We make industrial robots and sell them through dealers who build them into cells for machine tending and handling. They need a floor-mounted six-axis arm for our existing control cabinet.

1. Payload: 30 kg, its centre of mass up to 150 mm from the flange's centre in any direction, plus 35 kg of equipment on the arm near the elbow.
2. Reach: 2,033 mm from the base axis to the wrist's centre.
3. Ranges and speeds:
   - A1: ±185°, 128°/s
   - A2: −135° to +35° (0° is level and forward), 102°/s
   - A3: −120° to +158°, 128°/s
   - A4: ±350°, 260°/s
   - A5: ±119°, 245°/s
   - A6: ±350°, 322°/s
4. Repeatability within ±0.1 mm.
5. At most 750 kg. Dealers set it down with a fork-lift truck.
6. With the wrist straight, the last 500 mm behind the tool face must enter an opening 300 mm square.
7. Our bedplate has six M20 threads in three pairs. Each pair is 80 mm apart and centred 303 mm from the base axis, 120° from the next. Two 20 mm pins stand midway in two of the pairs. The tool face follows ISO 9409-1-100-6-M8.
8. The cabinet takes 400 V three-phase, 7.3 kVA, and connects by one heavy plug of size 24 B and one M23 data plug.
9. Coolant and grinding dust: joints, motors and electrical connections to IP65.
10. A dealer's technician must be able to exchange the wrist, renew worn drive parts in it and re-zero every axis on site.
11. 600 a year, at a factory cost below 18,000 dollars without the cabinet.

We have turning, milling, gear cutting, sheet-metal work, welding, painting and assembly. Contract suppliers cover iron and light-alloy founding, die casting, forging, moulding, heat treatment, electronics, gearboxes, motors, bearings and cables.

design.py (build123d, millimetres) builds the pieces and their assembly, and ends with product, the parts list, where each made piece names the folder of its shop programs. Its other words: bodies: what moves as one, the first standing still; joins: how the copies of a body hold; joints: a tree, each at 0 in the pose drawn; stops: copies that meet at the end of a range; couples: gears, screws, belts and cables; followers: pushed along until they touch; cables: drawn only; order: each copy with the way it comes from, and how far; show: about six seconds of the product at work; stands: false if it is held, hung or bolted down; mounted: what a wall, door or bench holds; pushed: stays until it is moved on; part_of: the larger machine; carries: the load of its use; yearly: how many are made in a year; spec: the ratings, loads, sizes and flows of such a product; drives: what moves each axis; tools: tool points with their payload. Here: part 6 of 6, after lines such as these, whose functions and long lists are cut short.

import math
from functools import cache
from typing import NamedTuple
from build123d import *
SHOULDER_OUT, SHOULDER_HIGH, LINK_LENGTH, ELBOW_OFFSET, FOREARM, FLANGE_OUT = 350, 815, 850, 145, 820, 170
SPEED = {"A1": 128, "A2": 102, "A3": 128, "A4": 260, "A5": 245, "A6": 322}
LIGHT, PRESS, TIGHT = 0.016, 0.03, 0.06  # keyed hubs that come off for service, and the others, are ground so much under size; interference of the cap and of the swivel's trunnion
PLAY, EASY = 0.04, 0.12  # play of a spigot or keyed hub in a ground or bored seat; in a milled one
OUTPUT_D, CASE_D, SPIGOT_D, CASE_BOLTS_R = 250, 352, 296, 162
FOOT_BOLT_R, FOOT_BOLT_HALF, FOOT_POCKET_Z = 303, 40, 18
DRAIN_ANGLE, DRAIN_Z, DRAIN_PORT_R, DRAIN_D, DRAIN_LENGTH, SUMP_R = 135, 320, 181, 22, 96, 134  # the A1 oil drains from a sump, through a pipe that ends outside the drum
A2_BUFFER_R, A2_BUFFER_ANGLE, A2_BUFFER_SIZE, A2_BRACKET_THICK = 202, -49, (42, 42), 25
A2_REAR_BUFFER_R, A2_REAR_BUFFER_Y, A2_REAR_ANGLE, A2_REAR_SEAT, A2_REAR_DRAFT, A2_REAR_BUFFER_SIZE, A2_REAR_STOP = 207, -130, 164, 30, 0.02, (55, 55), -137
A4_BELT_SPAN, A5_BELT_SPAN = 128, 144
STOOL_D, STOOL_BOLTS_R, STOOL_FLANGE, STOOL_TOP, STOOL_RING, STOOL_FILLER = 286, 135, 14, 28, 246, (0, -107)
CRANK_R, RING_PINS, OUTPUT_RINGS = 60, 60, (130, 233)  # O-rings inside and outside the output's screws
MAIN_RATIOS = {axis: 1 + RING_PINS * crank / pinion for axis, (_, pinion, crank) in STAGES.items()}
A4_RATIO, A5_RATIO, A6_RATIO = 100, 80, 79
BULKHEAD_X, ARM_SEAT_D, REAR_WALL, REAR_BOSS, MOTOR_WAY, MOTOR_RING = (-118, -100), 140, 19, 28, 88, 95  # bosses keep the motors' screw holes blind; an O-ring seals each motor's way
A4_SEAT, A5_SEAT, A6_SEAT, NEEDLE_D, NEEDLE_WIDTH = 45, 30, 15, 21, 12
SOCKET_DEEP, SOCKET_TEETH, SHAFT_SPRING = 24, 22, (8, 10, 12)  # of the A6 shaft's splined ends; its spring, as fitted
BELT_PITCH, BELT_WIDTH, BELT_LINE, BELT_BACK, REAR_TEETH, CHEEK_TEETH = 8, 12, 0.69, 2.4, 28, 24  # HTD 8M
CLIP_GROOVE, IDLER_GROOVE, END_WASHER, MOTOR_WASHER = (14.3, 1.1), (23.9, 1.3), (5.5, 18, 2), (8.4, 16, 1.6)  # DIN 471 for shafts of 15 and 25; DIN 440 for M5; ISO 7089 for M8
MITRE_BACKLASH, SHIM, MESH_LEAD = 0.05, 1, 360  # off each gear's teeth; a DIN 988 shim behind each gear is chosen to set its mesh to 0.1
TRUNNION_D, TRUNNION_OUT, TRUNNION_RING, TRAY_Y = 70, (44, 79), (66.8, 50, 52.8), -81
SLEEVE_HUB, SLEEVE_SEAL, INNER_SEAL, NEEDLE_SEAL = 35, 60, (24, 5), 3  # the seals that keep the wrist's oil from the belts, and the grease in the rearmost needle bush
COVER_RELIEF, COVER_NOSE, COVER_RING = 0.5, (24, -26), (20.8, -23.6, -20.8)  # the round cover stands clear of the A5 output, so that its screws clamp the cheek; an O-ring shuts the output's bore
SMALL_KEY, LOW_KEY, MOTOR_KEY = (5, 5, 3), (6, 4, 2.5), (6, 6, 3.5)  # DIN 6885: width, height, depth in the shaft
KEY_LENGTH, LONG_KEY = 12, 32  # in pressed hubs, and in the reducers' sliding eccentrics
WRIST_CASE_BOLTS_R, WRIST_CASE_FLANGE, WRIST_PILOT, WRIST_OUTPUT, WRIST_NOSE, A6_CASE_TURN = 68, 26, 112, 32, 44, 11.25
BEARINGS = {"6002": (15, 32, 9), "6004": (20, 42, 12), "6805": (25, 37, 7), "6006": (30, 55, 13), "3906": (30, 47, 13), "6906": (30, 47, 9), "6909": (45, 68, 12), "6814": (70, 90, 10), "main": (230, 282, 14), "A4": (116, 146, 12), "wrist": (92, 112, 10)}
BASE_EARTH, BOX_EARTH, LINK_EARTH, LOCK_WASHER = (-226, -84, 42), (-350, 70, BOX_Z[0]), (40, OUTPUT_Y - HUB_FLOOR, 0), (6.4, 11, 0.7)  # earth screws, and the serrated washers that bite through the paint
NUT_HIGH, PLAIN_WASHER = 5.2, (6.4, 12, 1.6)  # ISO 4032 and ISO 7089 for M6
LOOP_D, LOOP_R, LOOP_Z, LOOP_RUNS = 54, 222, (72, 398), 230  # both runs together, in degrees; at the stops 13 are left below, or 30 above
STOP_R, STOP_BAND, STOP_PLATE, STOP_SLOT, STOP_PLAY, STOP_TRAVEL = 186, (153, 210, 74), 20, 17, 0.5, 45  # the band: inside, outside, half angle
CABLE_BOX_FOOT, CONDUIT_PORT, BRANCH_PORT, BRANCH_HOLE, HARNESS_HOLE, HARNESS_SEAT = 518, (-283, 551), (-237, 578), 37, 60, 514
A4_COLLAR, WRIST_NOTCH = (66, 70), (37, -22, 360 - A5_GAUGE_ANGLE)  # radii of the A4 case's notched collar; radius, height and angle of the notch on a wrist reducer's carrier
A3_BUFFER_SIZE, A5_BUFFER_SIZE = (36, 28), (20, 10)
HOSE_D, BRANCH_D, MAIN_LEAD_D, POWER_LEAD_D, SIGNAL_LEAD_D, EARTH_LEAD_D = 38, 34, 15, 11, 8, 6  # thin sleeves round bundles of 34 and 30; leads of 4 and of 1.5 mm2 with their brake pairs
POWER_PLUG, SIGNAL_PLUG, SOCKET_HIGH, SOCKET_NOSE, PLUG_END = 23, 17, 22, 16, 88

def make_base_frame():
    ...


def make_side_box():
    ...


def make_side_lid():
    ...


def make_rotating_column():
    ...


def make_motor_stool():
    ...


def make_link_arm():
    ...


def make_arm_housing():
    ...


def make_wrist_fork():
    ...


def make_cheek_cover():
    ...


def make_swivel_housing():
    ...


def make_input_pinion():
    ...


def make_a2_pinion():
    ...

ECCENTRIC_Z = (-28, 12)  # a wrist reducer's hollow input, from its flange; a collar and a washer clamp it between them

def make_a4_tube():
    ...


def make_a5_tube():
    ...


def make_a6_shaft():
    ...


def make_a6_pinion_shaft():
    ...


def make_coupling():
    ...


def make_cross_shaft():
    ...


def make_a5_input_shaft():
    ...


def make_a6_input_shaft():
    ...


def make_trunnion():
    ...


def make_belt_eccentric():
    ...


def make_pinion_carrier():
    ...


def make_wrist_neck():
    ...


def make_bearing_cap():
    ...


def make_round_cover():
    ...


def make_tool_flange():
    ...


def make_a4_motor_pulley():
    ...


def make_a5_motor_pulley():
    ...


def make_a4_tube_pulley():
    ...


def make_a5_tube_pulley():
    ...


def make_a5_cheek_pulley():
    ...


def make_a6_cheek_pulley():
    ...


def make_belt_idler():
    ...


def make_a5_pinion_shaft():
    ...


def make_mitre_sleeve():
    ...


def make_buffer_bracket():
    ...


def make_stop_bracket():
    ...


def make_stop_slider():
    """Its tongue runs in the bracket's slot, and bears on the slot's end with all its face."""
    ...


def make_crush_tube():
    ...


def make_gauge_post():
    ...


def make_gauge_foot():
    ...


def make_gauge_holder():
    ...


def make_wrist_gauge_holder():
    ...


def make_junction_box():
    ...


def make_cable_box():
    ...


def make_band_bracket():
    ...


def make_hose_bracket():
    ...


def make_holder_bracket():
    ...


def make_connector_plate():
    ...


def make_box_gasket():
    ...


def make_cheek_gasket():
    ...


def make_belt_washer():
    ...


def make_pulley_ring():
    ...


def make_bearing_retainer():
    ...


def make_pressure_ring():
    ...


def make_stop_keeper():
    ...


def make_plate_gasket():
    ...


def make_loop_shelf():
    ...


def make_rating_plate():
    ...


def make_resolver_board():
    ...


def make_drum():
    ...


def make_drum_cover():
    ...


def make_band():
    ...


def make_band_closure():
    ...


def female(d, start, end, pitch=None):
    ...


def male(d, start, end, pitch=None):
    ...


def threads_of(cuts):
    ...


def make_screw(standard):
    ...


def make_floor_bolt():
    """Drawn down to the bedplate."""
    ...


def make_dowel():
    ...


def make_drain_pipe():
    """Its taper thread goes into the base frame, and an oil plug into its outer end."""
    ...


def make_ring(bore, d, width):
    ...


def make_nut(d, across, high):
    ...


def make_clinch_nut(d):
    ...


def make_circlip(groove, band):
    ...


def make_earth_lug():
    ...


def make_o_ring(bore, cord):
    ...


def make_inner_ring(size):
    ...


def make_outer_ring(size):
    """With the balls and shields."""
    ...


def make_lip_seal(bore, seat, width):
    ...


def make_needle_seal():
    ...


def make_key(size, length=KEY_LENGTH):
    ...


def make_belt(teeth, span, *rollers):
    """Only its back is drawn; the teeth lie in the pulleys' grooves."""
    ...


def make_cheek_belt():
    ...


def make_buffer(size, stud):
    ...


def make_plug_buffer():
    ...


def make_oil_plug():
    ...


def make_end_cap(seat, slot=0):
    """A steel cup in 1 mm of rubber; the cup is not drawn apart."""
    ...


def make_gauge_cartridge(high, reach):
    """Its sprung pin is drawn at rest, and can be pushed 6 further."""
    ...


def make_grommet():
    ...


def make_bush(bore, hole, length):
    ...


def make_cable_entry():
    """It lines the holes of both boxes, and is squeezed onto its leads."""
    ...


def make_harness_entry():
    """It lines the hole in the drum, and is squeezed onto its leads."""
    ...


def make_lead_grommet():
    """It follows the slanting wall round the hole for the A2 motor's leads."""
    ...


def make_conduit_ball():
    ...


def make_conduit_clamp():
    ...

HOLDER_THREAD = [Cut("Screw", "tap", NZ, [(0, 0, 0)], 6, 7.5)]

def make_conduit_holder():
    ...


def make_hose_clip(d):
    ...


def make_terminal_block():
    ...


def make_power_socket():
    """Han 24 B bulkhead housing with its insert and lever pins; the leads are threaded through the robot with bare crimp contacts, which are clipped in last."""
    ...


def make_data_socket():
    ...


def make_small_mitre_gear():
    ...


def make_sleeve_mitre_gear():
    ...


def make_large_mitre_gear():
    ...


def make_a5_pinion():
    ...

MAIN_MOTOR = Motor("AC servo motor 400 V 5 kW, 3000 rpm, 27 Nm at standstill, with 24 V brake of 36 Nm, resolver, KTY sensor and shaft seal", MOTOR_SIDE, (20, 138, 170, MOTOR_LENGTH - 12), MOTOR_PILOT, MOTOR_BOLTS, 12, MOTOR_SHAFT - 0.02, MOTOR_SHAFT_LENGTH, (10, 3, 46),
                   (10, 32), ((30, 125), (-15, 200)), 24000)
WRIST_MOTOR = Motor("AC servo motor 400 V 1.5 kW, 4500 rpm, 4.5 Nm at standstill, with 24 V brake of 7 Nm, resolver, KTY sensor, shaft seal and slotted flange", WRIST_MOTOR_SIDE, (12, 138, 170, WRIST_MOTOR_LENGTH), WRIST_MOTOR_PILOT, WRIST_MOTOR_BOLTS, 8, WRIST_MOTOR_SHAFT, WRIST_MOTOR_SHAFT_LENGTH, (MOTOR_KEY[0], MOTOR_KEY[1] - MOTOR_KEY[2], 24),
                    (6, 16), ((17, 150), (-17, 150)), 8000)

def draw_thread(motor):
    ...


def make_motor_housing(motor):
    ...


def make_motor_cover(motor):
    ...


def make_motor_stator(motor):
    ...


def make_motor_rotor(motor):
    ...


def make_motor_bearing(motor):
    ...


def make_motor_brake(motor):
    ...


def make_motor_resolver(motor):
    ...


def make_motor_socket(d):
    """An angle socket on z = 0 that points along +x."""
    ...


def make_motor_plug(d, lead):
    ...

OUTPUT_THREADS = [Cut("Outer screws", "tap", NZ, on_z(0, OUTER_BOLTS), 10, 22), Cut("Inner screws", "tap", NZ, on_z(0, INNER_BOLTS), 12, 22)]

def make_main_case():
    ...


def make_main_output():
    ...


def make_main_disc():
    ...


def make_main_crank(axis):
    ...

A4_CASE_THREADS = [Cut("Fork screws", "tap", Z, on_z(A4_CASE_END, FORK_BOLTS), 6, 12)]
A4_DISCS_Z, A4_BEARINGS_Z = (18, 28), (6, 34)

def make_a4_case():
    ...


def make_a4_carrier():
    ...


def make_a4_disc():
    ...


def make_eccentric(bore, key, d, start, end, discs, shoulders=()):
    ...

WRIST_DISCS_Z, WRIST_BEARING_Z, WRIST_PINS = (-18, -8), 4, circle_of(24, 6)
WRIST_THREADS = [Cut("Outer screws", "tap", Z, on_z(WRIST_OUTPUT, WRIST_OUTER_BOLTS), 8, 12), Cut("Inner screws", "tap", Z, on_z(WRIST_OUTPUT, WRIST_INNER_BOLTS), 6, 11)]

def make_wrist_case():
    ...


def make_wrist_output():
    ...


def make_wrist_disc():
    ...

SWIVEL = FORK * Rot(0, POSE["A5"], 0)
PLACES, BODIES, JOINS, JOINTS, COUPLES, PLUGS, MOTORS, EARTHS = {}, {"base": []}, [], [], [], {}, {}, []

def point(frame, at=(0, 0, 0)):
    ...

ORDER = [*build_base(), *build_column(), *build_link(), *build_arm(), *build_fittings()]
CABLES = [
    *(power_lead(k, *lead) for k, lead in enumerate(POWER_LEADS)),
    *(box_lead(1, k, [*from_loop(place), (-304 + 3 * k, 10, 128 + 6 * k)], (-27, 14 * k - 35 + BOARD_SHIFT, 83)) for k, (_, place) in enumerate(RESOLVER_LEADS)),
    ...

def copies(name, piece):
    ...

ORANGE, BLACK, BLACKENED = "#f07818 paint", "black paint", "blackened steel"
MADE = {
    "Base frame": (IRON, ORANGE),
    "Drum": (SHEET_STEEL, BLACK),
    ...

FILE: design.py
SCREWS = {
    "Reducer screw": ("ISO4762 M10x45", ORANGE),
    "Inner output screw": ("ISO4762 M12x45", ORANGE),
    "Hub screw": ("ISO4762 M10x50", ORANGE),
    "Inner hub screw": ("ISO4762 M12x50", ORANGE),
    "Stop bracket screw": ("ISO4762 M10x65", BLACKENED),
    "Post screw": ("ISO4762 M10x35", BLACKENED),
    "Earth stud": ("ISO4762 M6x25", "zinc steel"),
    "Earth screw": ("ISO4762 M6x16", "zinc steel"),
    "Bracket screw": ("ISO4762 M10x70", BLACKENED),
    "Main motor screw": ("ISO4762 M12x35", "zinc steel"),
    "Draw bolt": ("ISO4762 M10x180", "zinc steel"),
    "Motor screw": ("ISO4762 M8x25", "zinc steel"),
    "Neck screw": ("ISO4762 M8x45", "zinc steel"),
    "A4 reducer screw": ("ISO4762 M8x55", "zinc steel"),
    "Fork screw": ("ISO4762 M6x16", BLACKENED),
    "Carrier screw": ("ISO4762 M5x20", "zinc steel"),
    "Wrist case screw": ("ISO4762 M5x35", ORANGE),
    "Wrist output screw": ("ISO4762 M8x30", ORANGE),
    "Flange screw": ("ISO4762 M8x30", "zinc steel"),
    "Cover screw": ("ISO4762 M6x30", ORANGE),
    "Gauge screw": ("ISO4762 M6x16", "zinc steel"),
    "Wrist gauge screw": ("ISO4762 M4x12", ORANGE),
    "Socket screw": ("ISO4762 M4x10", "zinc steel"),
    "Band screw": ("ISO4762 M6x12", "zinc steel"),
    "Board screw": ("ISO4762 M3x6", "zinc steel"),
    "Button screw": ("ISO7380 M6x10", BLACKENED),
    "Short screw": ("ISO7380 M5x10", BLACKENED),
    "Lid screw": ("ISO4762 M5x30", "zinc steel"),
    "Box screw": ("ISO4762 M5x12", "zinc steel"),
    "Tensioner screw": ("ISO7380 M8x45", BLACKENED),
    "Retainer screw": ("ISO7380 M4x10", BLACKENED),
    "A4 pulley screw": ("ISO4762 M6x55", "zinc steel"),
    "A5 pulley screw": ("ISO4762 M6x35", "zinc steel"),
    "Coupling screw": ("ISO4762 M6x55", "zinc steel"),
    "Wrist motor screw": ("ISO4762 M8x30", "zinc steel"),
    "Ring screw": ("ISO7380 M3x6", BLACKENED),
    "Blanking screw": ("ISO4762 M8x8", "zinc steel"),
    "Grease plug": ("ISO4026 M6x6", ORANGE),
    "Swivel screw": ("ISO7380 M5x6", ORANGE),
}

if __name__ == "__main__":
    assembly = Compound(children=[
        *copies("Base frame", make_base_frame()),  # Base frame
        *copies("Drum", make_drum()),  # Drum
        *copies("Junction box", make_junction_box()),  # Junction box
        *copies("Side box", make_side_box()),  # Side box
        *copies("Side lid", make_side_lid()),  # Side lid
        *copies("Box gasket", make_box_gasket()),  # Box gasket
        *copies("Connector plate", make_connector_plate()),  # Connector plate
        *copies("Resolver board", make_resolver_board()),  # Resolver board
        *copies("Rotating column", make_rotating_column()),  # Rotating column
        *copies("Band", make_band()),  # Band
        *copies("Band closure", make_band_closure()),  # Band closure
        *copies("Band bracket", make_band_bracket()),  # Band bracket
        *copies("Cable box", make_cable_box()),  # Cable box
        *copies("Rating plate", make_rating_plate()),  # Rating plate
        *copies("Motor stool", make_motor_stool()),  # Motor stool
        *copies("Input pinion", make_input_pinion()),  # Input pinion
        *copies("A2 pinion", make_a2_pinion()),  # A2 pinion
        *copies("Buffer bracket", make_buffer_bracket()),  # Buffer bracket
        *copies("Gauge holder", make_gauge_holder()),  # Gauge holder
        *copies("Link arm", make_link_arm()),  # Link arm
        *copies("Arm housing", make_arm_housing()),  # Arm housing
        *copies("A4 tube", make_a4_tube()),  # A4 tube
        *copies("A5 tube", make_a5_tube()),  # A5 tube
        *copies("A6 shaft", make_a6_shaft()),  # A6 shaft
        *copies("Coupling", make_coupling()),  # Coupling
        *copies("A4 motor pulley", make_a4_motor_pulley()),  # A4 motor pulley
        *copies("A5 motor pulley", make_a5_motor_pulley()),  # A5 motor pulley
        *copies("A4 tube pulley", make_a4_tube_pulley()),  # A4 tube pulley
        *copies("A5 tube pulley", make_a5_tube_pulley()),  # A5 tube pulley
        *copies("Wrist neck", make_wrist_neck()),  # Wrist neck
        *copies("Wrist gauge holder", make_wrist_gauge_holder()),  # Wrist gauge holder
        *copies("Wrist fork", make_wrist_fork()),  # Wrist fork
        *copies("Cheek cover", make_cheek_cover()),  # Cheek cover
        *copies("Round cover", make_round_cover()),  # Round cover
        *copies("Bearing cap", make_bearing_cap()),  # Bearing cap
        *copies("Pinion carrier", make_pinion_carrier()),  # Pinion carrier
        *copies("Trunnion", make_trunnion()),  # Trunnion
        *copies("Cross shaft", make_cross_shaft()),  # Cross shaft
        *copies("A5 input shaft", make_a5_input_shaft()),  # A5 input shaft
        *copies("A6 input shaft", make_a6_input_shaft()),  # A6 input shaft
        *copies("Mitre sleeve", make_mitre_sleeve()),  # Mitre sleeve
        *copies("A5 cheek pulley", make_a5_cheek_pulley()),  # A5 cheek pulley
        *copies("A6 cheek pulley", make_a6_cheek_pulley()),  # A6 cheek pulley
        *copies("Belt eccentric", make_belt_eccentric()),  # Belt eccentric
        *copies("Cheek gasket", make_cheek_gasket()),  # Cheek gasket
        *copies("Belt washer", make_belt_washer()),  # Belt washer
        *copies("Swivel housing", make_swivel_housing()),  # Swivel housing
        *copies("Tool flange", make_tool_flange()),  # Tool flange
        *copies("A5 pinion shaft", make_a5_pinion_shaft()),  # A5 pinion shaft
        *copies("A6 pinion shaft", make_a6_pinion_shaft()),  # A6 pinion shaft
        *copies("Belt idler", make_belt_idler()),  # Belt idler
        *copies("Pulley ring", make_pulley_ring()),  # Pulley ring
        *copies("Pressure ring", make_pressure_ring()),  # Pressure ring
        *copies("Stop bracket", make_stop_bracket()),  # Stop bracket
        *copies("Stop slider", make_stop_slider()),  # Stop slider
        *copies("Gauge post", make_gauge_post()),  # Gauge post
        *copies("Loop shelf", make_loop_shelf()),  # Loop shelf
        *copies("Hose bracket", make_hose_bracket()),  # Hose bracket
        *copies("Bearing retainer", make_bearing_retainer()),  # Bearing retainer
        *copies("Drum cover", make_drum_cover()),  # Drum cover
        *copies("Plate gasket", make_plate_gasket()),  # Plate gasket
        *copies("Gauge foot", make_gauge_foot()),  # Gauge foot
        *copies("Crush tube", make_crush_tube()),  # Crush tube
        *copies("Stop keeper", make_stop_keeper()),  # Stop keeper
        *copies("Holder bracket", make_holder_bracket()),  # Holder bracket
        *copies("Small mitre gear", make_small_mitre_gear()),  # Small mitre gear
        *copies("Sleeve mitre gear", make_sleeve_mitre_gear()),  # Sleeve mitre gear
        *copies("Large mitre gear", make_large_mitre_gear()),  # Large mitre gear
        *copies("A5 pinion", make_a5_pinion()),  # A5 pinion
        *copies("Main motor housing", make_motor_housing(MAIN_MOTOR)),  # Main motor housing
        *copies("Main motor cover", make_motor_cover(MAIN_MOTOR)),  # Main motor cover
        *copies("Main motor stator", make_motor_stator(MAIN_MOTOR)),  # Main motor stator
        *copies("Main motor rotor", make_motor_rotor(MAIN_MOTOR)),  # Main motor rotor
        *copies("Main motor bearing", make_motor_bearing(MAIN_MOTOR)),  # Main motor bearing
        *copies("Main motor brake", make_motor_brake(MAIN_MOTOR)),  # Main motor brake
        *copies("Main motor resolver", make_motor_resolver(MAIN_MOTOR)),  # Main motor resolver
        *copies("Main motor socket", make_motor_socket(POWER_PLUG)),  # Main motor socket
        *copies("Main motor signal socket", make_motor_socket(SIGNAL_PLUG)),  # Main motor signal socket
        *copies("Wrist motor housing", make_motor_housing(WRIST_MOTOR)),  # Wrist motor housing
        *copies("Wrist motor cover", make_motor_cover(WRIST_MOTOR)),  # Wrist motor cover
        *copies("Wrist motor stator", make_motor_stator(WRIST_MOTOR)),  # Wrist motor stator
        *copies("Wrist motor rotor", make_motor_rotor(WRIST_MOTOR)),  # Wrist motor rotor
        *copies("Wrist motor bearing", make_motor_bearing(WRIST_MOTOR)),  # Wrist motor bearing
        *copies("Wrist motor brake", make_motor_brake(WRIST_MOTOR)),  # Wrist motor brake
        *copies("Wrist motor resolver", make_motor_resolver(WRIST_MOTOR)),  # Wrist motor resolver
        *copies("Wrist motor socket", make_motor_socket(POWER_PLUG)),  # Wrist motor socket
        *copies("Wrist motor signal socket", make_motor_socket(SIGNAL_PLUG)),  # Wrist motor signal socket
        *copies("Motor plug", make_motor_plug(POWER_PLUG, MAIN_LEAD_D)),  # Motor plug
        *copies("Resolver plug", make_motor_plug(SIGNAL_PLUG, SIGNAL_LEAD_D)),  # Resolver plug
        *copies("Main reducer case", make_main_case()),  # Main reducer case
        *copies("Main reducer output", make_main_output()),  # Main reducer output
        *copies("Main reducer disc", make_main_disc()),  # Main reducer disc
        *copies("Main reducer crank", make_main_crank("A1")),  # Main reducer crank
        *copies("A2 reducer crank", make_main_crank("A2")),  # A2 reducer crank
        *copies("Main bearing inner ring", make_inner_ring("main")),  # Main bearing inner ring
        *copies("Main bearing outer ring", make_outer_ring("main")),  # Main bearing outer ring
        *copies("Main reducer seal", make_lip_seal(OUTPUT_D - PLAY, BEARINGS["main"][1], 6)),  # Main reducer seal
        *copies("A4 reducer carrier", make_a4_carrier()),  # A4 reducer carrier
        *copies("A4 reducer case", make_a4_case()),  # A4 reducer case
        *copies("A4 reducer disc", make_a4_disc()),  # A4 reducer disc
        *copies("A4 reducer eccentric", make_eccentric(A4_SEAT, LOW_KEY, 54, 1, 52, A4_DISCS_Z)),  # A4 reducer eccentric
        *copies("A4 bearing inner ring", make_inner_ring("A4")),  # A4 bearing inner ring
        *copies("A4 bearing outer ring", make_outer_ring("A4")),  # A4 bearing outer ring
        *copies("Wrist reducer case", make_wrist_case()),  # Wrist reducer case
        *copies("Wrist reducer output", make_wrist_output()),  # Wrist reducer output
        *copies("Wrist reducer disc", make_wrist_disc()),  # Wrist reducer disc
        *copies("Wrist reducer eccentric", make_eccentric(A6_SEAT, SMALL_KEY, 24, *ECCENTRIC_Z, WRIST_DISCS_Z, (WRIST_NOTCH[1] + 3, WRIST_BEARING_Z))),  # Wrist reducer eccentric
        *copies("Wrist bearing inner ring", make_inner_ring("wrist")),  # Wrist bearing inner ring
        *copies("Wrist bearing outer ring", make_outer_ring("wrist")),  # Wrist bearing outer ring
        *copies("Wrist reducer seal", make_lip_seal(104, 116, 7)),  # Wrist reducer seal
        *copies("Bearing 6004 inner ring", make_inner_ring("6004")),  # Bearing 6004 inner ring
        *copies("Bearing 6004 outer ring", make_outer_ring("6004")),  # Bearing 6004 outer ring
        *copies("Bearing 6805 inner ring", make_inner_ring("6805")),  # Bearing 6805 inner ring
        *copies("Bearing 6805 outer ring", make_outer_ring("6805")),  # Bearing 6805 outer ring
        *copies("Bearing 6006 inner ring", make_inner_ring("6006")),  # Bearing 6006 inner ring
        *copies("Bearing 6006 outer ring", make_outer_ring("6006")),  # Bearing 6006 outer ring
        *copies("Bearing 6906 inner ring", make_inner_ring("6906")),  # Bearing 6906 inner ring
        *copies("Bearing 6906 outer ring", make_outer_ring("6906")),  # Bearing 6906 outer ring
        *copies("Bearing 6909 inner ring", make_inner_ring("6909")),  # Bearing 6909 inner ring
        *copies("Bearing 6909 outer ring", make_outer_ring("6909")),  # Bearing 6909 outer ring
        *copies("Bearing 6814 inner ring", make_inner_ring("6814")),  # Bearing 6814 inner ring
        *copies("Bearing 6814 outer ring", make_outer_ring("6814")),  # Bearing 6814 outer ring
        *copies("Bearing 6002 inner ring", make_inner_ring("6002")),  # Bearing 6002 inner ring
        *copies("Bearing 6002 outer ring", make_outer_ring("6002")),  # Bearing 6002 outer ring
        *copies("Bearing 3906 inner ring", make_inner_ring("3906")),  # Bearing 3906 inner ring
        *copies("Bearing 3906 outer ring", make_outer_ring("3906")),  # Bearing 3906 outer ring
        *copies("Needle bush", make_ring(A6_SEAT + 0.03, NEEDLE_D + PRESS, NEEDLE_WIDTH)),  # Needle bush
        *copies("Circlip", make_circlip(CLIP_GROOVE, 2.2)),  # Circlip
        *copies("Idler circlip", make_circlip(IDLER_GROOVE, 3)),  # Idler circlip
        *copies("Shaft spring", make_ring(*SHAFT_SPRING)),  # Shaft spring
        *copies("End washer", make_ring(*END_WASHER)),  # End washer
        *copies("Seal 45", make_lip_seal(A4_SEAT, 62, 8)),  # Seal 45
        *copies("Seal 30", make_lip_seal(A5_SEAT, 42, 5)),  # Seal 30
        *copies("Seal 35", make_lip_seal(SLEEVE_HUB, BEARINGS["6006"][1], 8)),  # Seal 35
        *copies("Seal 15", make_lip_seal(A6_SEAT, *INNER_SEAL)),  # Seal 15
        *copies("Needle seal", make_needle_seal()),  # Needle seal
        *copies("Shim 30", make_ring(A5_SEAT + 0.1, 42, SHIM)),  # Shim 30
        *copies("Shim 20", make_ring(BEARINGS["6004"][0] + 0.1, 28, SHIM)),  # Shim 20
        *copies("Shim 15", make_ring(A6_SEAT + 0.1, 21, SHIM)),  # Shim 15
        *copies("Motor washer", make_ring(*MOTOR_WASHER)),  # Motor washer
        *copies("Case O-ring", make_o_ring(291.2, 3)),  # Case O-ring
        *copies("Inner output O-ring", make_o_ring(OUTPUT_RINGS[0], 3)),  # Inner output O-ring
        *copies("Outer output O-ring", make_o_ring(OUTPUT_RINGS[1], 3)),  # Outer output O-ring
        *copies("Stool O-ring", make_o_ring(STOOL_RING, 3)),  # Stool O-ring
        *copies("Wrist O-ring", make_o_ring(WRIST_PILOT - 3.2, 2)),  # Wrist O-ring
        *copies("Motor O-ring", make_o_ring(176.8, 2)),  # Motor O-ring
        *copies("Seat O-ring", make_o_ring(MOTOR_RING, 3)),  # Seat O-ring
        *copies("Trunnion O-ring", make_o_ring(TRUNNION_RING[0], 2)),  # Trunnion O-ring
        *copies("Cover O-ring", make_o_ring(COVER_RING[0], 2)),  # Cover O-ring
        *copies("Key 5 x 5", make_key(SMALL_KEY)),  # Key 5 x 5
        *copies("Key 6 x 4", make_key(LOW_KEY)),  # Key 6 x 4
        *copies("Key 5 x 5 x 32", make_key(SMALL_KEY, LONG_KEY)),  # Key 5 x 5 x 32
        *copies("Key 6 x 4 x 32", make_key(LOW_KEY, LONG_KEY)),  # Key 6 x 4 x 32
        *copies("A4 belt", make_belt(REAR_TEETH, A4_BELT_SPAN)),  # A4 belt
        *copies("A5 belt", make_belt(REAR_TEETH, A5_BELT_SPAN)),  # A5 belt
        *copies("Cheek belt", make_cheek_belt()),  # Cheek belt
        *copies("A2 buffer", make_buffer(A2_BUFFER_SIZE, 10)),  # A2 buffer
        *copies("A2 rear buffer", make_buffer(A2_REAR_BUFFER_SIZE, 12)),  # A2 rear buffer
        *copies("A1 buffer", make_plug_buffer()),  # A1 buffer
        *copies("Dowel", make_dowel()),  # Dowel
        *copies("Drain pipe", make_drain_pipe()),  # Drain pipe
        *copies("A3 buffer", make_buffer(A3_BUFFER_SIZE, 8)),  # A3 buffer
        *copies("A5 buffer", make_buffer(A5_BUFFER_SIZE, 5)),  # A5 buffer
        *copies("Oil plug", make_oil_plug()),  # Oil plug
        *copies("End cap 52", make_end_cap(52)),  # End cap 52
        *copies("End cap 40", make_end_cap(40, 14)),  # End cap 40
        *copies("Gauge cartridge", make_gauge_cartridge(15, 58)),  # Gauge cartridge
        *copies("Grommet", make_grommet()),  # Grommet
        *copies("Conduit ball", make_conduit_ball()),  # Conduit ball
        *copies("Conduit clamp", make_conduit_clamp()),  # Conduit clamp
        *copies("Conduit holder", make_conduit_holder()),  # Conduit holder
        *copies("Branch bush", make_bush(BRANCH_D, BRANCH_HOLE, 6)),  # Branch bush
        *copies("Cable entry", make_cable_entry()),  # Cable entry
        *copies("Harness entry", make_harness_entry()),  # Harness entry
        *copies("Terminal washer", make_ring(*PLAIN_WASHER)),  # Terminal washer
        *copies("Lead grommet", make_lead_grommet()),  # Lead grommet
        *copies("Earth lug", make_earth_lug()),  # Earth lug
        *copies("Harness bush", make_bush(HARNESS_HOLE - 8, HARNESS_HOLE, 20)),  # Harness bush
        *copies("Hose clip", make_hose_clip(HOSE_D)),  # Hose clip
        *copies("Loop clip", make_hose_clip(LOOP_D)),  # Loop clip
        *copies("Serrated washer", make_ring(*LOCK_WASHER)),  # Serrated washer
        *copies("Power socket", make_power_socket()),  # Power socket
        *copies("Data socket", make_data_socket()),  # Data socket
        *copies("Terminal block", make_terminal_block()),  # Terminal block
        *copies("Clinch nut M4", make_clinch_nut(4)),  # Clinch nut M4
        *copies("Clinch nut M5", make_clinch_nut(5)),  # Clinch nut M5
        *copies("Clinch nut M6", make_clinch_nut(6)),  # Clinch nut M6
        *copies("Floor washer", make_ring(21, 37, 3)),  # Floor washer
        *copies("Band nut", make_nut(6, 10, NUT_HIGH)),  # Band nut
        *copies("Socket nut", make_nut(16, 24, 8)),  # Socket nut
        *copies("Floor bolt", make_floor_bolt()),  # Floor bolt
        *copies("Wrist gauge cartridge", make_gauge_cartridge(8, 32)),  # Wrist gauge cartridge
        *copies("Swivel gauge cartridge", make_gauge_cartridge(8, 52)),  # Swivel gauge cartridge
        *copies("Reducer screw", make_screw(SCREWS["Reducer screw"][0])),  # Reducer screw
        *copies("Inner output screw", make_screw(SCREWS["Inner output screw"][0])),  # Inner output screw
        *copies("Hub screw", make_screw(SCREWS["Hub screw"][0])),  # Hub screw
        *copies("Inner hub screw", make_screw(SCREWS["Inner hub screw"][0])),  # Inner hub screw
        *copies("Stop bracket screw", make_screw(SCREWS["Stop bracket screw"][0])),  # Stop bracket screw
        *copies("Post screw", make_screw(SCREWS["Post screw"][0])),  # Post screw
        *copies("Earth stud", make_screw(SCREWS["Earth stud"][0])),  # Earth stud
        *copies("Earth screw", make_screw(SCREWS["Earth screw"][0])),  # Earth screw
        *copies("Bracket screw", make_screw(SCREWS["Bracket screw"][0])),  # Bracket screw
        *copies("Main motor screw", make_screw(SCREWS["Main motor screw"][0])),  # Main motor screw
        *copies("Draw bolt", make_screw(SCREWS["Draw bolt"][0])),  # Draw bolt
        *copies("Motor screw", make_screw(SCREWS["Motor screw"][0])),  # Motor screw
        *copies("Neck screw", make_screw(SCREWS["Neck screw"][0])),  # Neck screw
        *copies("A4 reducer screw", make_screw(SCREWS["A4 reducer screw"][0])),  # A4 reducer screw
        *copies("Fork screw", make_screw(SCREWS["Fork screw"][0])),  # Fork screw
        *copies("Carrier screw", make_screw(SCREWS["Carrier screw"][0])),  # Carrier screw
        *copies("Wrist case screw", make_screw(SCREWS["Wrist case screw"][0])),  # Wrist case screw
        *copies("Wrist output screw", make_screw(SCREWS["Wrist output screw"][0])),  # Wrist output screw
        *copies("Flange screw", make_screw(SCREWS["Flange screw"][0])),  # Flange screw
        *copies("Cover screw", make_screw(SCREWS["Cover screw"][0])),  # Cover screw
        *copies("Gauge screw", make_screw(SCREWS["Gauge screw"][0])),  # Gauge screw
        *copies("Wrist gauge screw", make_screw(SCREWS["Wrist gauge screw"][0])),  # Wrist gauge screw
        *copies("Socket screw", make_screw(SCREWS["Socket screw"][0])),  # Socket screw
        *copies("Band screw", make_screw(SCREWS["Band screw"][0])),  # Band screw
        *copies("Board screw", make_screw(SCREWS["Board screw"][0])),  # Board screw
        *copies("Button screw", make_screw(SCREWS["Button screw"][0])),  # Button screw
        *copies("Short screw", make_screw(SCREWS["Short screw"][0])),  # Short screw
        *copies("Lid screw", make_screw(SCREWS["Lid screw"][0])),  # Lid screw
        *copies("Box screw", make_screw(SCREWS["Box screw"][0])),  # Box screw
        *copies("Tensioner screw", make_screw(SCREWS["Tensioner screw"][0])),  # Tensioner screw
        *copies("Retainer screw", make_screw(SCREWS["Retainer screw"][0])),  # Retainer screw
        *copies("A4 pulley screw", make_screw(SCREWS["A4 pulley screw"][0])),  # A4 pulley screw
        *copies("A5 pulley screw", make_screw(SCREWS["A5 pulley screw"][0])),  # A5 pulley screw
        *copies("Coupling screw", make_screw(SCREWS["Coupling screw"][0])),  # Coupling screw
        *copies("Wrist motor screw", make_screw(SCREWS["Wrist motor screw"][0])),  # Wrist motor screw
        *copies("Ring screw", make_screw(SCREWS["Ring screw"][0])),  # Ring screw
        *copies("Blanking screw", make_screw(SCREWS["Blanking screw"][0])),  # Blanking screw
        *copies("Grease plug", make_screw(SCREWS["Grease plug"][0])),  # Grease plug
        *copies("Swivel screw", make_screw(SCREWS["Swivel screw"][0])),  # Swivel screw
    ])


def bought(name, finish, grams, material="steel", **more):
    return {"bought": name, "finish": finish, "material": material, "grams": grams, **more}


def motor_parts(size, motor):
    """Each part with its finish, material and share of the motor's mass."""
    parts = {"housing": ("#2a2a2c paint", "aluminium A380", 0.27), "cover": ("#2a2a2c paint", "aluminium A380", 0.04), "stator": ("copper", "copper", 0.33), "rotor": ("steel", "steel", 0.22),
             "bearing": ("steel", "steel", 0.01), "brake": ("blackened steel", "steel", 0.1), "resolver": ("brass", "steel", 0.01), "socket": ("black paint", "zinc", 0.006), "signal socket": ("black paint", "zinc", 0.004)}
    pieces = {f"{size} motor {part}": bought(motor.name, finish, round(share * motor.grams), material) for part, (finish, material, share) in parts.items()}
    for part, d in (("socket", POWER_PLUG), ("signal socket", SIGNAL_PLUG)):
        pieces[f"{size} motor {part}"]["threads"] = [male(d, (SOCKET_NOSE, 0, SOCKET_HIGH), (SOCKET_NOSE + 10, 0, SOCKET_HIGH), 1)]
    pieces[f"{size} motor rotor"]["threads"] = threads_of(draw_thread(motor))
    return pieces


MAIN_REDUCER, A4_REDUCER, WRIST_REDUCER = "two-stage cycloidal reducer 141:1 or 170:1, 3700 Nm", "hollow cycloidal reducer 100:1, 400 Nm, greased and sealed, with mastering notch", "cycloidal reducer 80:1, 280 Nm, for an oil bath, with mastering notch"
MITRE_GEAR = "spiral mitre gear of a lapped pair, case-hardened, with keyway, module 2.5"
BEARING_GRAMS = {"6002": 30, "6004": 69, "6805": 22, "3906": 70, "6006": 116, "6906": 45, "6909": 130, "6814": 135}
# axis: ratio, efficiency, the motor's steady and peak torque, and the peak that the reducer bears
GEARING = {"A1": (MAIN_RATIOS["A1"] - 1, 0.8, 27, 80, 7400), "A2": (MAIN_RATIOS["A2"], 0.8, 27, 80, 7400), "A3": (MAIN_RATIOS["A3"], 0.8, 27, 80, 7400),
           "A4": (A4_RATIO, 0.75, 4.5, 14, 900), "A5": (A5_RATIO, 0.7, 4.5, 14, 640), "A6": (A6_RATIO, 0.7, 4.5, 14, 640)}

product = {
    "name": "Six-axis industrial robot, 30 kg",
    "yearly": 600,
    "pieces": {
        **{name: {"folder": name.lower().replace(" ", "_"), "material": material, "finish": finish} for name, (material, finish) in MADE.items()},
        **{name: {"bought": standard, "finish": finish} for name, (standard, finish) in SCREWS.items()},
        **motor_parts("Main", MAIN_MOTOR),
        **motor_parts("Wrist", WRIST_MOTOR),
        **{f"Bearing {size} {ring} ring": bought(f"ball bearing {size}-2RS C{4 if size == '6002' else 3}", "steel", round(share * grams)) for size, grams in BEARING_GRAMS.items() for ring, share in (("inner", 0.3), ("outer", 0.7))},
        **{name: bought(kind, "nickel", grams, "brass", threads=[female(d, (SOCKET_NOSE, 0, SOCKET_HIGH), (SOCKET_NOSE + 11, 0, SOCKET_HIGH), 1)]) for name, kind, d, grams in (
            ("Motor plug", "M23 keyed power plug, 6 poles, 630 V 30 A steady and 45 A peak, for leads of 9.5 to 15", POWER_PLUG, 110), ("Resolver plug", "M17 keyed signal plug, 12 poles, 60 V 3 A", SIGNAL_PLUG, 60))},
        "Main reducer case": bought(MAIN_REDUCER, ORANGE, 13200),
        "Main reducer output": bought(MAIN_REDUCER, ORANGE, 26600, threads=threads_of(OUTPUT_THREADS)),
        "Main reducer disc": bought(MAIN_REDUCER, "steel", 3300),

        "Main reducer crank": bought(MAIN_REDUCER, "steel", 1300),
        "A2 reducer crank": bought(MAIN_REDUCER, "steel", 1350),
        "Main bearing inner ring": bought(MAIN_REDUCER, "steel", 680),
        "Main bearing outer ring": bought(MAIN_REDUCER, "steel", 1200),
        "Main reducer seal": bought(MAIN_REDUCER, "black rubber", 90, "rubber FKM"),
        "A4 reducer carrier": bought(A4_REDUCER, "steel", 2350),
        "A4 reducer case": bought(A4_REDUCER, ORANGE, 4250, threads=threads_of(A4_CASE_THREADS)),
        "A4 reducer disc": bought(A4_REDUCER, "steel", 440),
        "A4 reducer eccentric": bought(A4_REDUCER, "steel", 310),
        "A4 bearing inner ring": bought(A4_REDUCER, "steel", 170),
        "A4 bearing outer ring": bought(A4_REDUCER, "steel", 300),
        "Wrist reducer case": bought(WRIST_REDUCER, ORANGE, 2440),
        "Wrist reducer output": bought(WRIST_REDUCER, ORANGE, 1570, threads=threads_of(WRIST_THREADS)),
        "Wrist reducer disc": bought(WRIST_REDUCER, "steel", 140),
        "Wrist reducer eccentric": bought(WRIST_REDUCER, "steel", 110),
        "Wrist bearing inner ring": bought(WRIST_REDUCER, "steel", 75),
        "Wrist bearing outer ring": bought(WRIST_REDUCER, "steel", 140),
        "Wrist reducer seal": bought(WRIST_REDUCER, "black rubber", 15, "rubber FKM"),
        "Small mitre gear": bought(f"{MITRE_GEAR}, 20 teeth, left hand, bore 15", "steel", 115),
        "Sleeve mitre gear": bought(f"{MITRE_GEAR}, 20 teeth, right hand, bore 25", "steel", 105),
        "Large mitre gear": bought(f"{MITRE_GEAR}, 30 teeth, right hand, bore 30", "steel", 250),
        "A5 pinion": bought(f"{MITRE_GEAR}, 30 teeth, left hand, bore 42", "steel", 220),
        "Needle bush": bought("drawn cup needle bearing HK1512", "steel", 11),
        "Circlip": bought("circlip DIN 471 15 x 1", BLACKENED, 1, "spring steel", flexible=True),
        "Idler circlip": bought("circlip DIN 471 25 x 1.2", BLACKENED, 2, "spring steel", flexible=True),
        "Shaft spring": bought("compression spring, wire 1, outside 10, free length 20, 4 active coils, 3.5 N/mm", "steel", 1, "spring steel"),
        "End washer": bought("washer DIN 440 R 5.5 x 18 x 2", "zinc steel", 4),
        "Seal 45": bought("shaft seal DIN 3760 45 x 62 x 8 FKM", "black rubber", 14, "rubber FKM"),
        "Seal 30": bought("shaft seal DIN 3760 30 x 42 x 5 FKM", "black rubber", 6, "rubber FKM"),
        "Seal 35": bought("shaft seal DIN 3760 35 x 55 x 8 FKM", "black rubber", 13, "rubber FKM"),
        "Seal 15": bought("shaft seal DIN 3760 15 x 24 x 5 FKM", "black rubber", 3, "rubber FKM"),
        "Needle seal": bought("sealing ring G 15 x 21 x 3 FKM", "black rubber", 1, "rubber FKM"),
        "Shim 30": bought("shim ring DIN 988 30 x 42 x 1", "steel", 5),
        "Shim 20": bought("shim ring DIN 988 20 x 28 x 1", "steel", 2),
        "Shim 15": bought("shim ring DIN 988 15 x 21 x 1", "steel", 1),
        "Motor washer": {"bought": "ISO7089 M8"},
        "Case O-ring": {"bought": "ORING 291.2x3"},
        "Inner output O-ring": {"bought": "ORING 130x3"},
        "Outer output O-ring": {"bought": "ORING 233x3"},
        "Stool O-ring": {"bought": "ORING 246x3"},
        "Wrist O-ring": {"bought": "ORING 108.8x2"},
        "Motor O-ring": {"bought": "ORING 176.8x2"},
        "Seat O-ring": {"bought": "ORING 95x3"},
        "Trunnion O-ring": {"bought": "ORING 66.8x2"},
        "Cover O-ring": {"bought": "ORING 20.8x2"},
        "Key 5 x 5": bought("parallel key DIN 6885 A 5 x 5 x 12", "steel", 2),
        "Key 6 x 4": bought("parallel key DIN 6885-3 A 6 x 4 x 12", "steel", 2),
        "Key 5 x 5 x 32": bought("parallel key DIN 6885 A 5 x 5 x 32", "steel", 6),
        "Key 6 x 4 x 32": bought("parallel key DIN 6885-3 A 6 x 4 x 32", "steel", 6),
        "A4 belt": bought("timing belt 480-8M-12", "black rubber", 32, "rubber CR"),
        "A5 belt": bought("timing belt 512-8M-12", "black rubber", 34, "rubber CR"),
        "Cheek belt": bought("timing belt 744-8M-12", "black rubber", 50, "rubber CR"),
        "A2 buffer": bought("polyurethane stop buffer 42 x 42, stud M10", "black rubber", 95, "TPU", threads=[male(10, (0, 0, 0), (0, 0, -15))]),
        "A2 rear buffer": bought("polyurethane stop buffer 55 x 55, 90 Shore A, stud M12", "black rubber", 210, "TPU", threads=[male(12, (0, 0, 0), (0, 0, -18))]),
        "A1 buffer": bought("polyurethane plug buffer 30 x 6, for a bore of 25", "black rubber", 11, "TPU"),
        "Dowel": {"bought": "ISO2338 8x36"},
        "Drain pipe": bought("screw-in extension M16 x 1.5, male taper to female, 96 long", "zinc steel", 210, threads=[male(16, (0, 0, 0), (0, 0, -12)), female(16, (0, 0, DRAIN_LENGTH), (0, 0, DRAIN_LENGTH - 14))]),
        "A3 buffer": bought("polyurethane stop buffer 36 x 28, stud M8", "black rubber", 50, "TPU", threads=[male(8, (0, 0, 0), (0, 0, -12))]),
        "A5 buffer": bought("polyurethane stop buffer 20 x 10, stud M5", "black rubber", 8, "TPU", threads=[male(5, (0, 0, 0), (0, 0, -7.5))]),
        "Oil plug": bought("screw plug DIN 906 M16 x 1.5", ORANGE, 13, threads=[male(16, (0, 0, -1), (0, 0, -11))]),
        "End cap 52": bought("sealing end cap 52 x 7 NBR", "black rubber", 22, "rubber NBR"),
        "End cap 40": bought("sealing end cap 40 x 7 NBR", ORANGE, 14, "rubber NBR"),
        "Gauge cartridge": bought("mastering gauge cartridge M10 with cap, pin 5 x 58", "steel", 26, threads=[male(10, (0, 0, 0), (0, 0, -12))]),
        "Grommet": bought("conduit grommet 46 / 54", "black rubber", 36, "rubber NBR"),
        "Conduit ball": bought("conduit protector ball 46", "black plastic", 80, "PA6"),
        "Conduit clamp": bought("conduit holder 46", "black plastic", 75, "PA6"),
        "Conduit holder": bought("conduit holder 46, with threaded insert M6", "black plastic", 58, "PA6", threads=threads_of(HOLDER_THREAD)),
        "Branch bush": bought("cable bush 34 / 37", "black rubber", 4, "rubber NBR"),
        "Cable entry": bought("slit sealing cable entry 38, for seven leads of 8, IP65", "black rubber", 11, "rubber NBR"),
        "Harness entry": bought("slit sealing cable entry 68, for 14 leads of 6 to 15, IP65", "black rubber", 48, "rubber NBR"),
        "Terminal washer": {"bought": "ISO7089 M6"},
        "Lead grommet": bought("edge grommet 38 / 46", "black rubber", 12, "rubber NBR"),
        "Earth lug": bought("ring terminal DIN 46234 M6, 16 mm2", "tin", 4, "copper"),
        "Harness bush": bought("cable bush 52 / 60", "black rubber", 24, "rubber NBR"),
        "Hose clip": bought("pipe clip DIN 3016 38 x 16", "zinc steel", 32),
        "Loop clip": bought("pipe clip DIN 3016 54 x 16", "zinc steel", 45),
        "Serrated washer": bought("serrated lock washer DIN 6798 A 6.4", "zinc steel", 0.4),
        "Power socket": bought("Han 24 B bulkhead housing with flange gasket, motor inserts and PE contact, 690 V 40 A, IP65", "grey paint", 480, "aluminium A380"),
        "Data socket": bought("M23 panel socket with O-ring, 12 poles, 24 V 4 A, IP65", "nickel", 55, "brass", threads=[male(16, (0, 0, 0), (0, 0, -14))]),
        "Terminal block": bought("terminal module, 10 ways, 24 V 16 A", "grey plastic", 170, "PA6"),
        "Clinch nut M4": {"bought": "CLINCH M4"},
        "Clinch nut M5": {"bought": "CLINCH M5"},
        "Clinch nut M6": {"bought": "CLINCH M6"},
        "Floor washer": {"bought": "ISO7089 M20"},
        "Band nut": {"bought": "ISO4032 M6"},
        "Socket nut": {"bought": "ISO4035 M16x1.5"},
        "Floor bolt": bought("hexagon foundation bolt M20, grade 8.8", "zinc steel", 125, hosted=True, threads=[male(20, (0, 0, 0), (0, 0, -FOOT_POCKET_Z - 3))]),
        "Wrist gauge cartridge": bought("mastering gauge cartridge M10, low cap, pin 5 x 32", ORANGE, 16, threads=[male(10, (0, 0, 0), (0, 0, -12))]),
        "Swivel gauge cartridge": bought("mastering gauge cartridge M10, low cap, pin 5 x 52", ORANGE, 20, threads=[male(10, (0, 0, 0), (0, 0, -12))]),
    },
    "bodies": BODIES,
    # Screws of the reducers are grade 12.9 and bear on iron or steel; those that bear on light alloy are 8.8. Those in turning parts and in the wrist take thread locker, and the wrist's bare flanges a sealant; neither is listed
    # The foundry delivers the A356 castings solution-treated and aged to T6, which is not listed
    # The junction box is welded tight all round to the drum, which is its back wall; its corners are welded with that seam, and the screws through its walls take sealant
    "joins": JOINS,
    # Ranges are the controller's. Buffers stand beyond them at 187 each way on A1, -137 and +37 on A2, -131 and +161 on A3, and 125 each way on A5.
    "joints": JOINTS,
    "followers": [{"joint": "A1 stop", "between": ["A1 buffer-1", "Rotating column-1"], "pushed": True}],
    "stops": [{"joint": "A1 stop", "at": side * STOP_TRAVEL, "between": ["Stop slider-1", "Stop bracket-1"]} for side in (1, -1)],
    # Each wrist shaft is counted from the link that carries it; the controller makes up for the turn that A4 and A5 add to the shafts that pass through them
    "couples": COUPLES,
    # The A6 motor turns with A5 as well as with A4
    "drives": [{"joint": axis, "by": MOTORS[axis], "rated": round(efficiency * ratio * rated), "peak": min(round(efficiency * ratio * peak), most), "speed": SPEED[axis], "brake": True, **({"with": "A4"} if axis in ("A5", "A6") else {})}
               for axis, (ratio, efficiency, rated, peak, most) in GEARING.items()],
    "tools": [{"on": "Tool flange-1", "at": point(SWIVEL, (FLANGE_OUT, 0, 0)), "payload_kg": 30}],
    # The cabinet, which is left out, holds the supply, the fuses, six servo amplifiers, the brake outputs and the stop circuit; a stop cuts the amplifiers and lets the brakes close.
    # 400 V three-phase from the amplifiers: A1 to A3 13 A rated and 32 A peak (which gives the reducers' 7400 Nm) on 4 mm2, A4 to A6 4 A and 12 A on 1.5 mm2; power socket, harness, each motor's power plug.
    # 24 V, 5 A for the six brakes: power socket, terminal block in the right box, harness, each motor's power plug.
    # 24 V, 0.3 A and the serial link for the resolver board in the left box: data socket. The board makes 5 V and 3.3 V.
    # Six resolvers and winding sensors: the board's six headers, harness, each motor's resolver plug, which is smaller than the power plug and can't be taken for it. The mastering gauge plugs into the cabinet.
    # Earth: from the power socket's PE contact to the stud on the connector plate, whose outer end takes the cell's bonding lead; from the stud to the base frame, to the junction box with its drum, and through the harness to the link arm.
    # Each motor is earthed in its power lead, and its bare flange earths the column or the arm; serrated washers bond the cable box to the column.
    "cables": CABLES,
    "order": ORDER,
    "show": [{"move": {"A1": -50, "A2": 55, "A3": -5, "A5": 65}, "seconds": 1.3},
             {"move": {"A2": 68, "A3": -2, "A5": 50, "A6": 90}, "seconds": 0.6},
             {"move": {"A2": 35, "A3": -10, "A5": 90}, "seconds": 0.7},
             {"move": {"A1": 45, "A2": 50, "A3": -45, "A4": 90, "A5": -45, "A6": -120}, "seconds": 1.5},
             {"move": {"A2": 62, "A3": -62, "A4": 170, "A6": 120}, "seconds": 1},
             {"move": {"A1": 0, "A2": 0, "A3": 0, "A4": 0, "A5": 0, "A6": 0}, "seconds": 1.3}],
    "carries": [{"on": ["Tool flange-1"], "newtons": 300}, {"on": ["Arm housing-1"], "newtons": 350}],
    "stands": False,
    "mounted": ["Base frame-1"],
    "part_of": "robot cell, on its steel bedplate",
    # The gear rooms of the fork and of the swivel are half full of oil, with a plug above and one below; the belts run dry.
    "spec": {"grams": 665000, "volts": 400, "watts": 7300, "ip": 65, "mates": [["Tool flange-1", "PCD 100"]]},
}
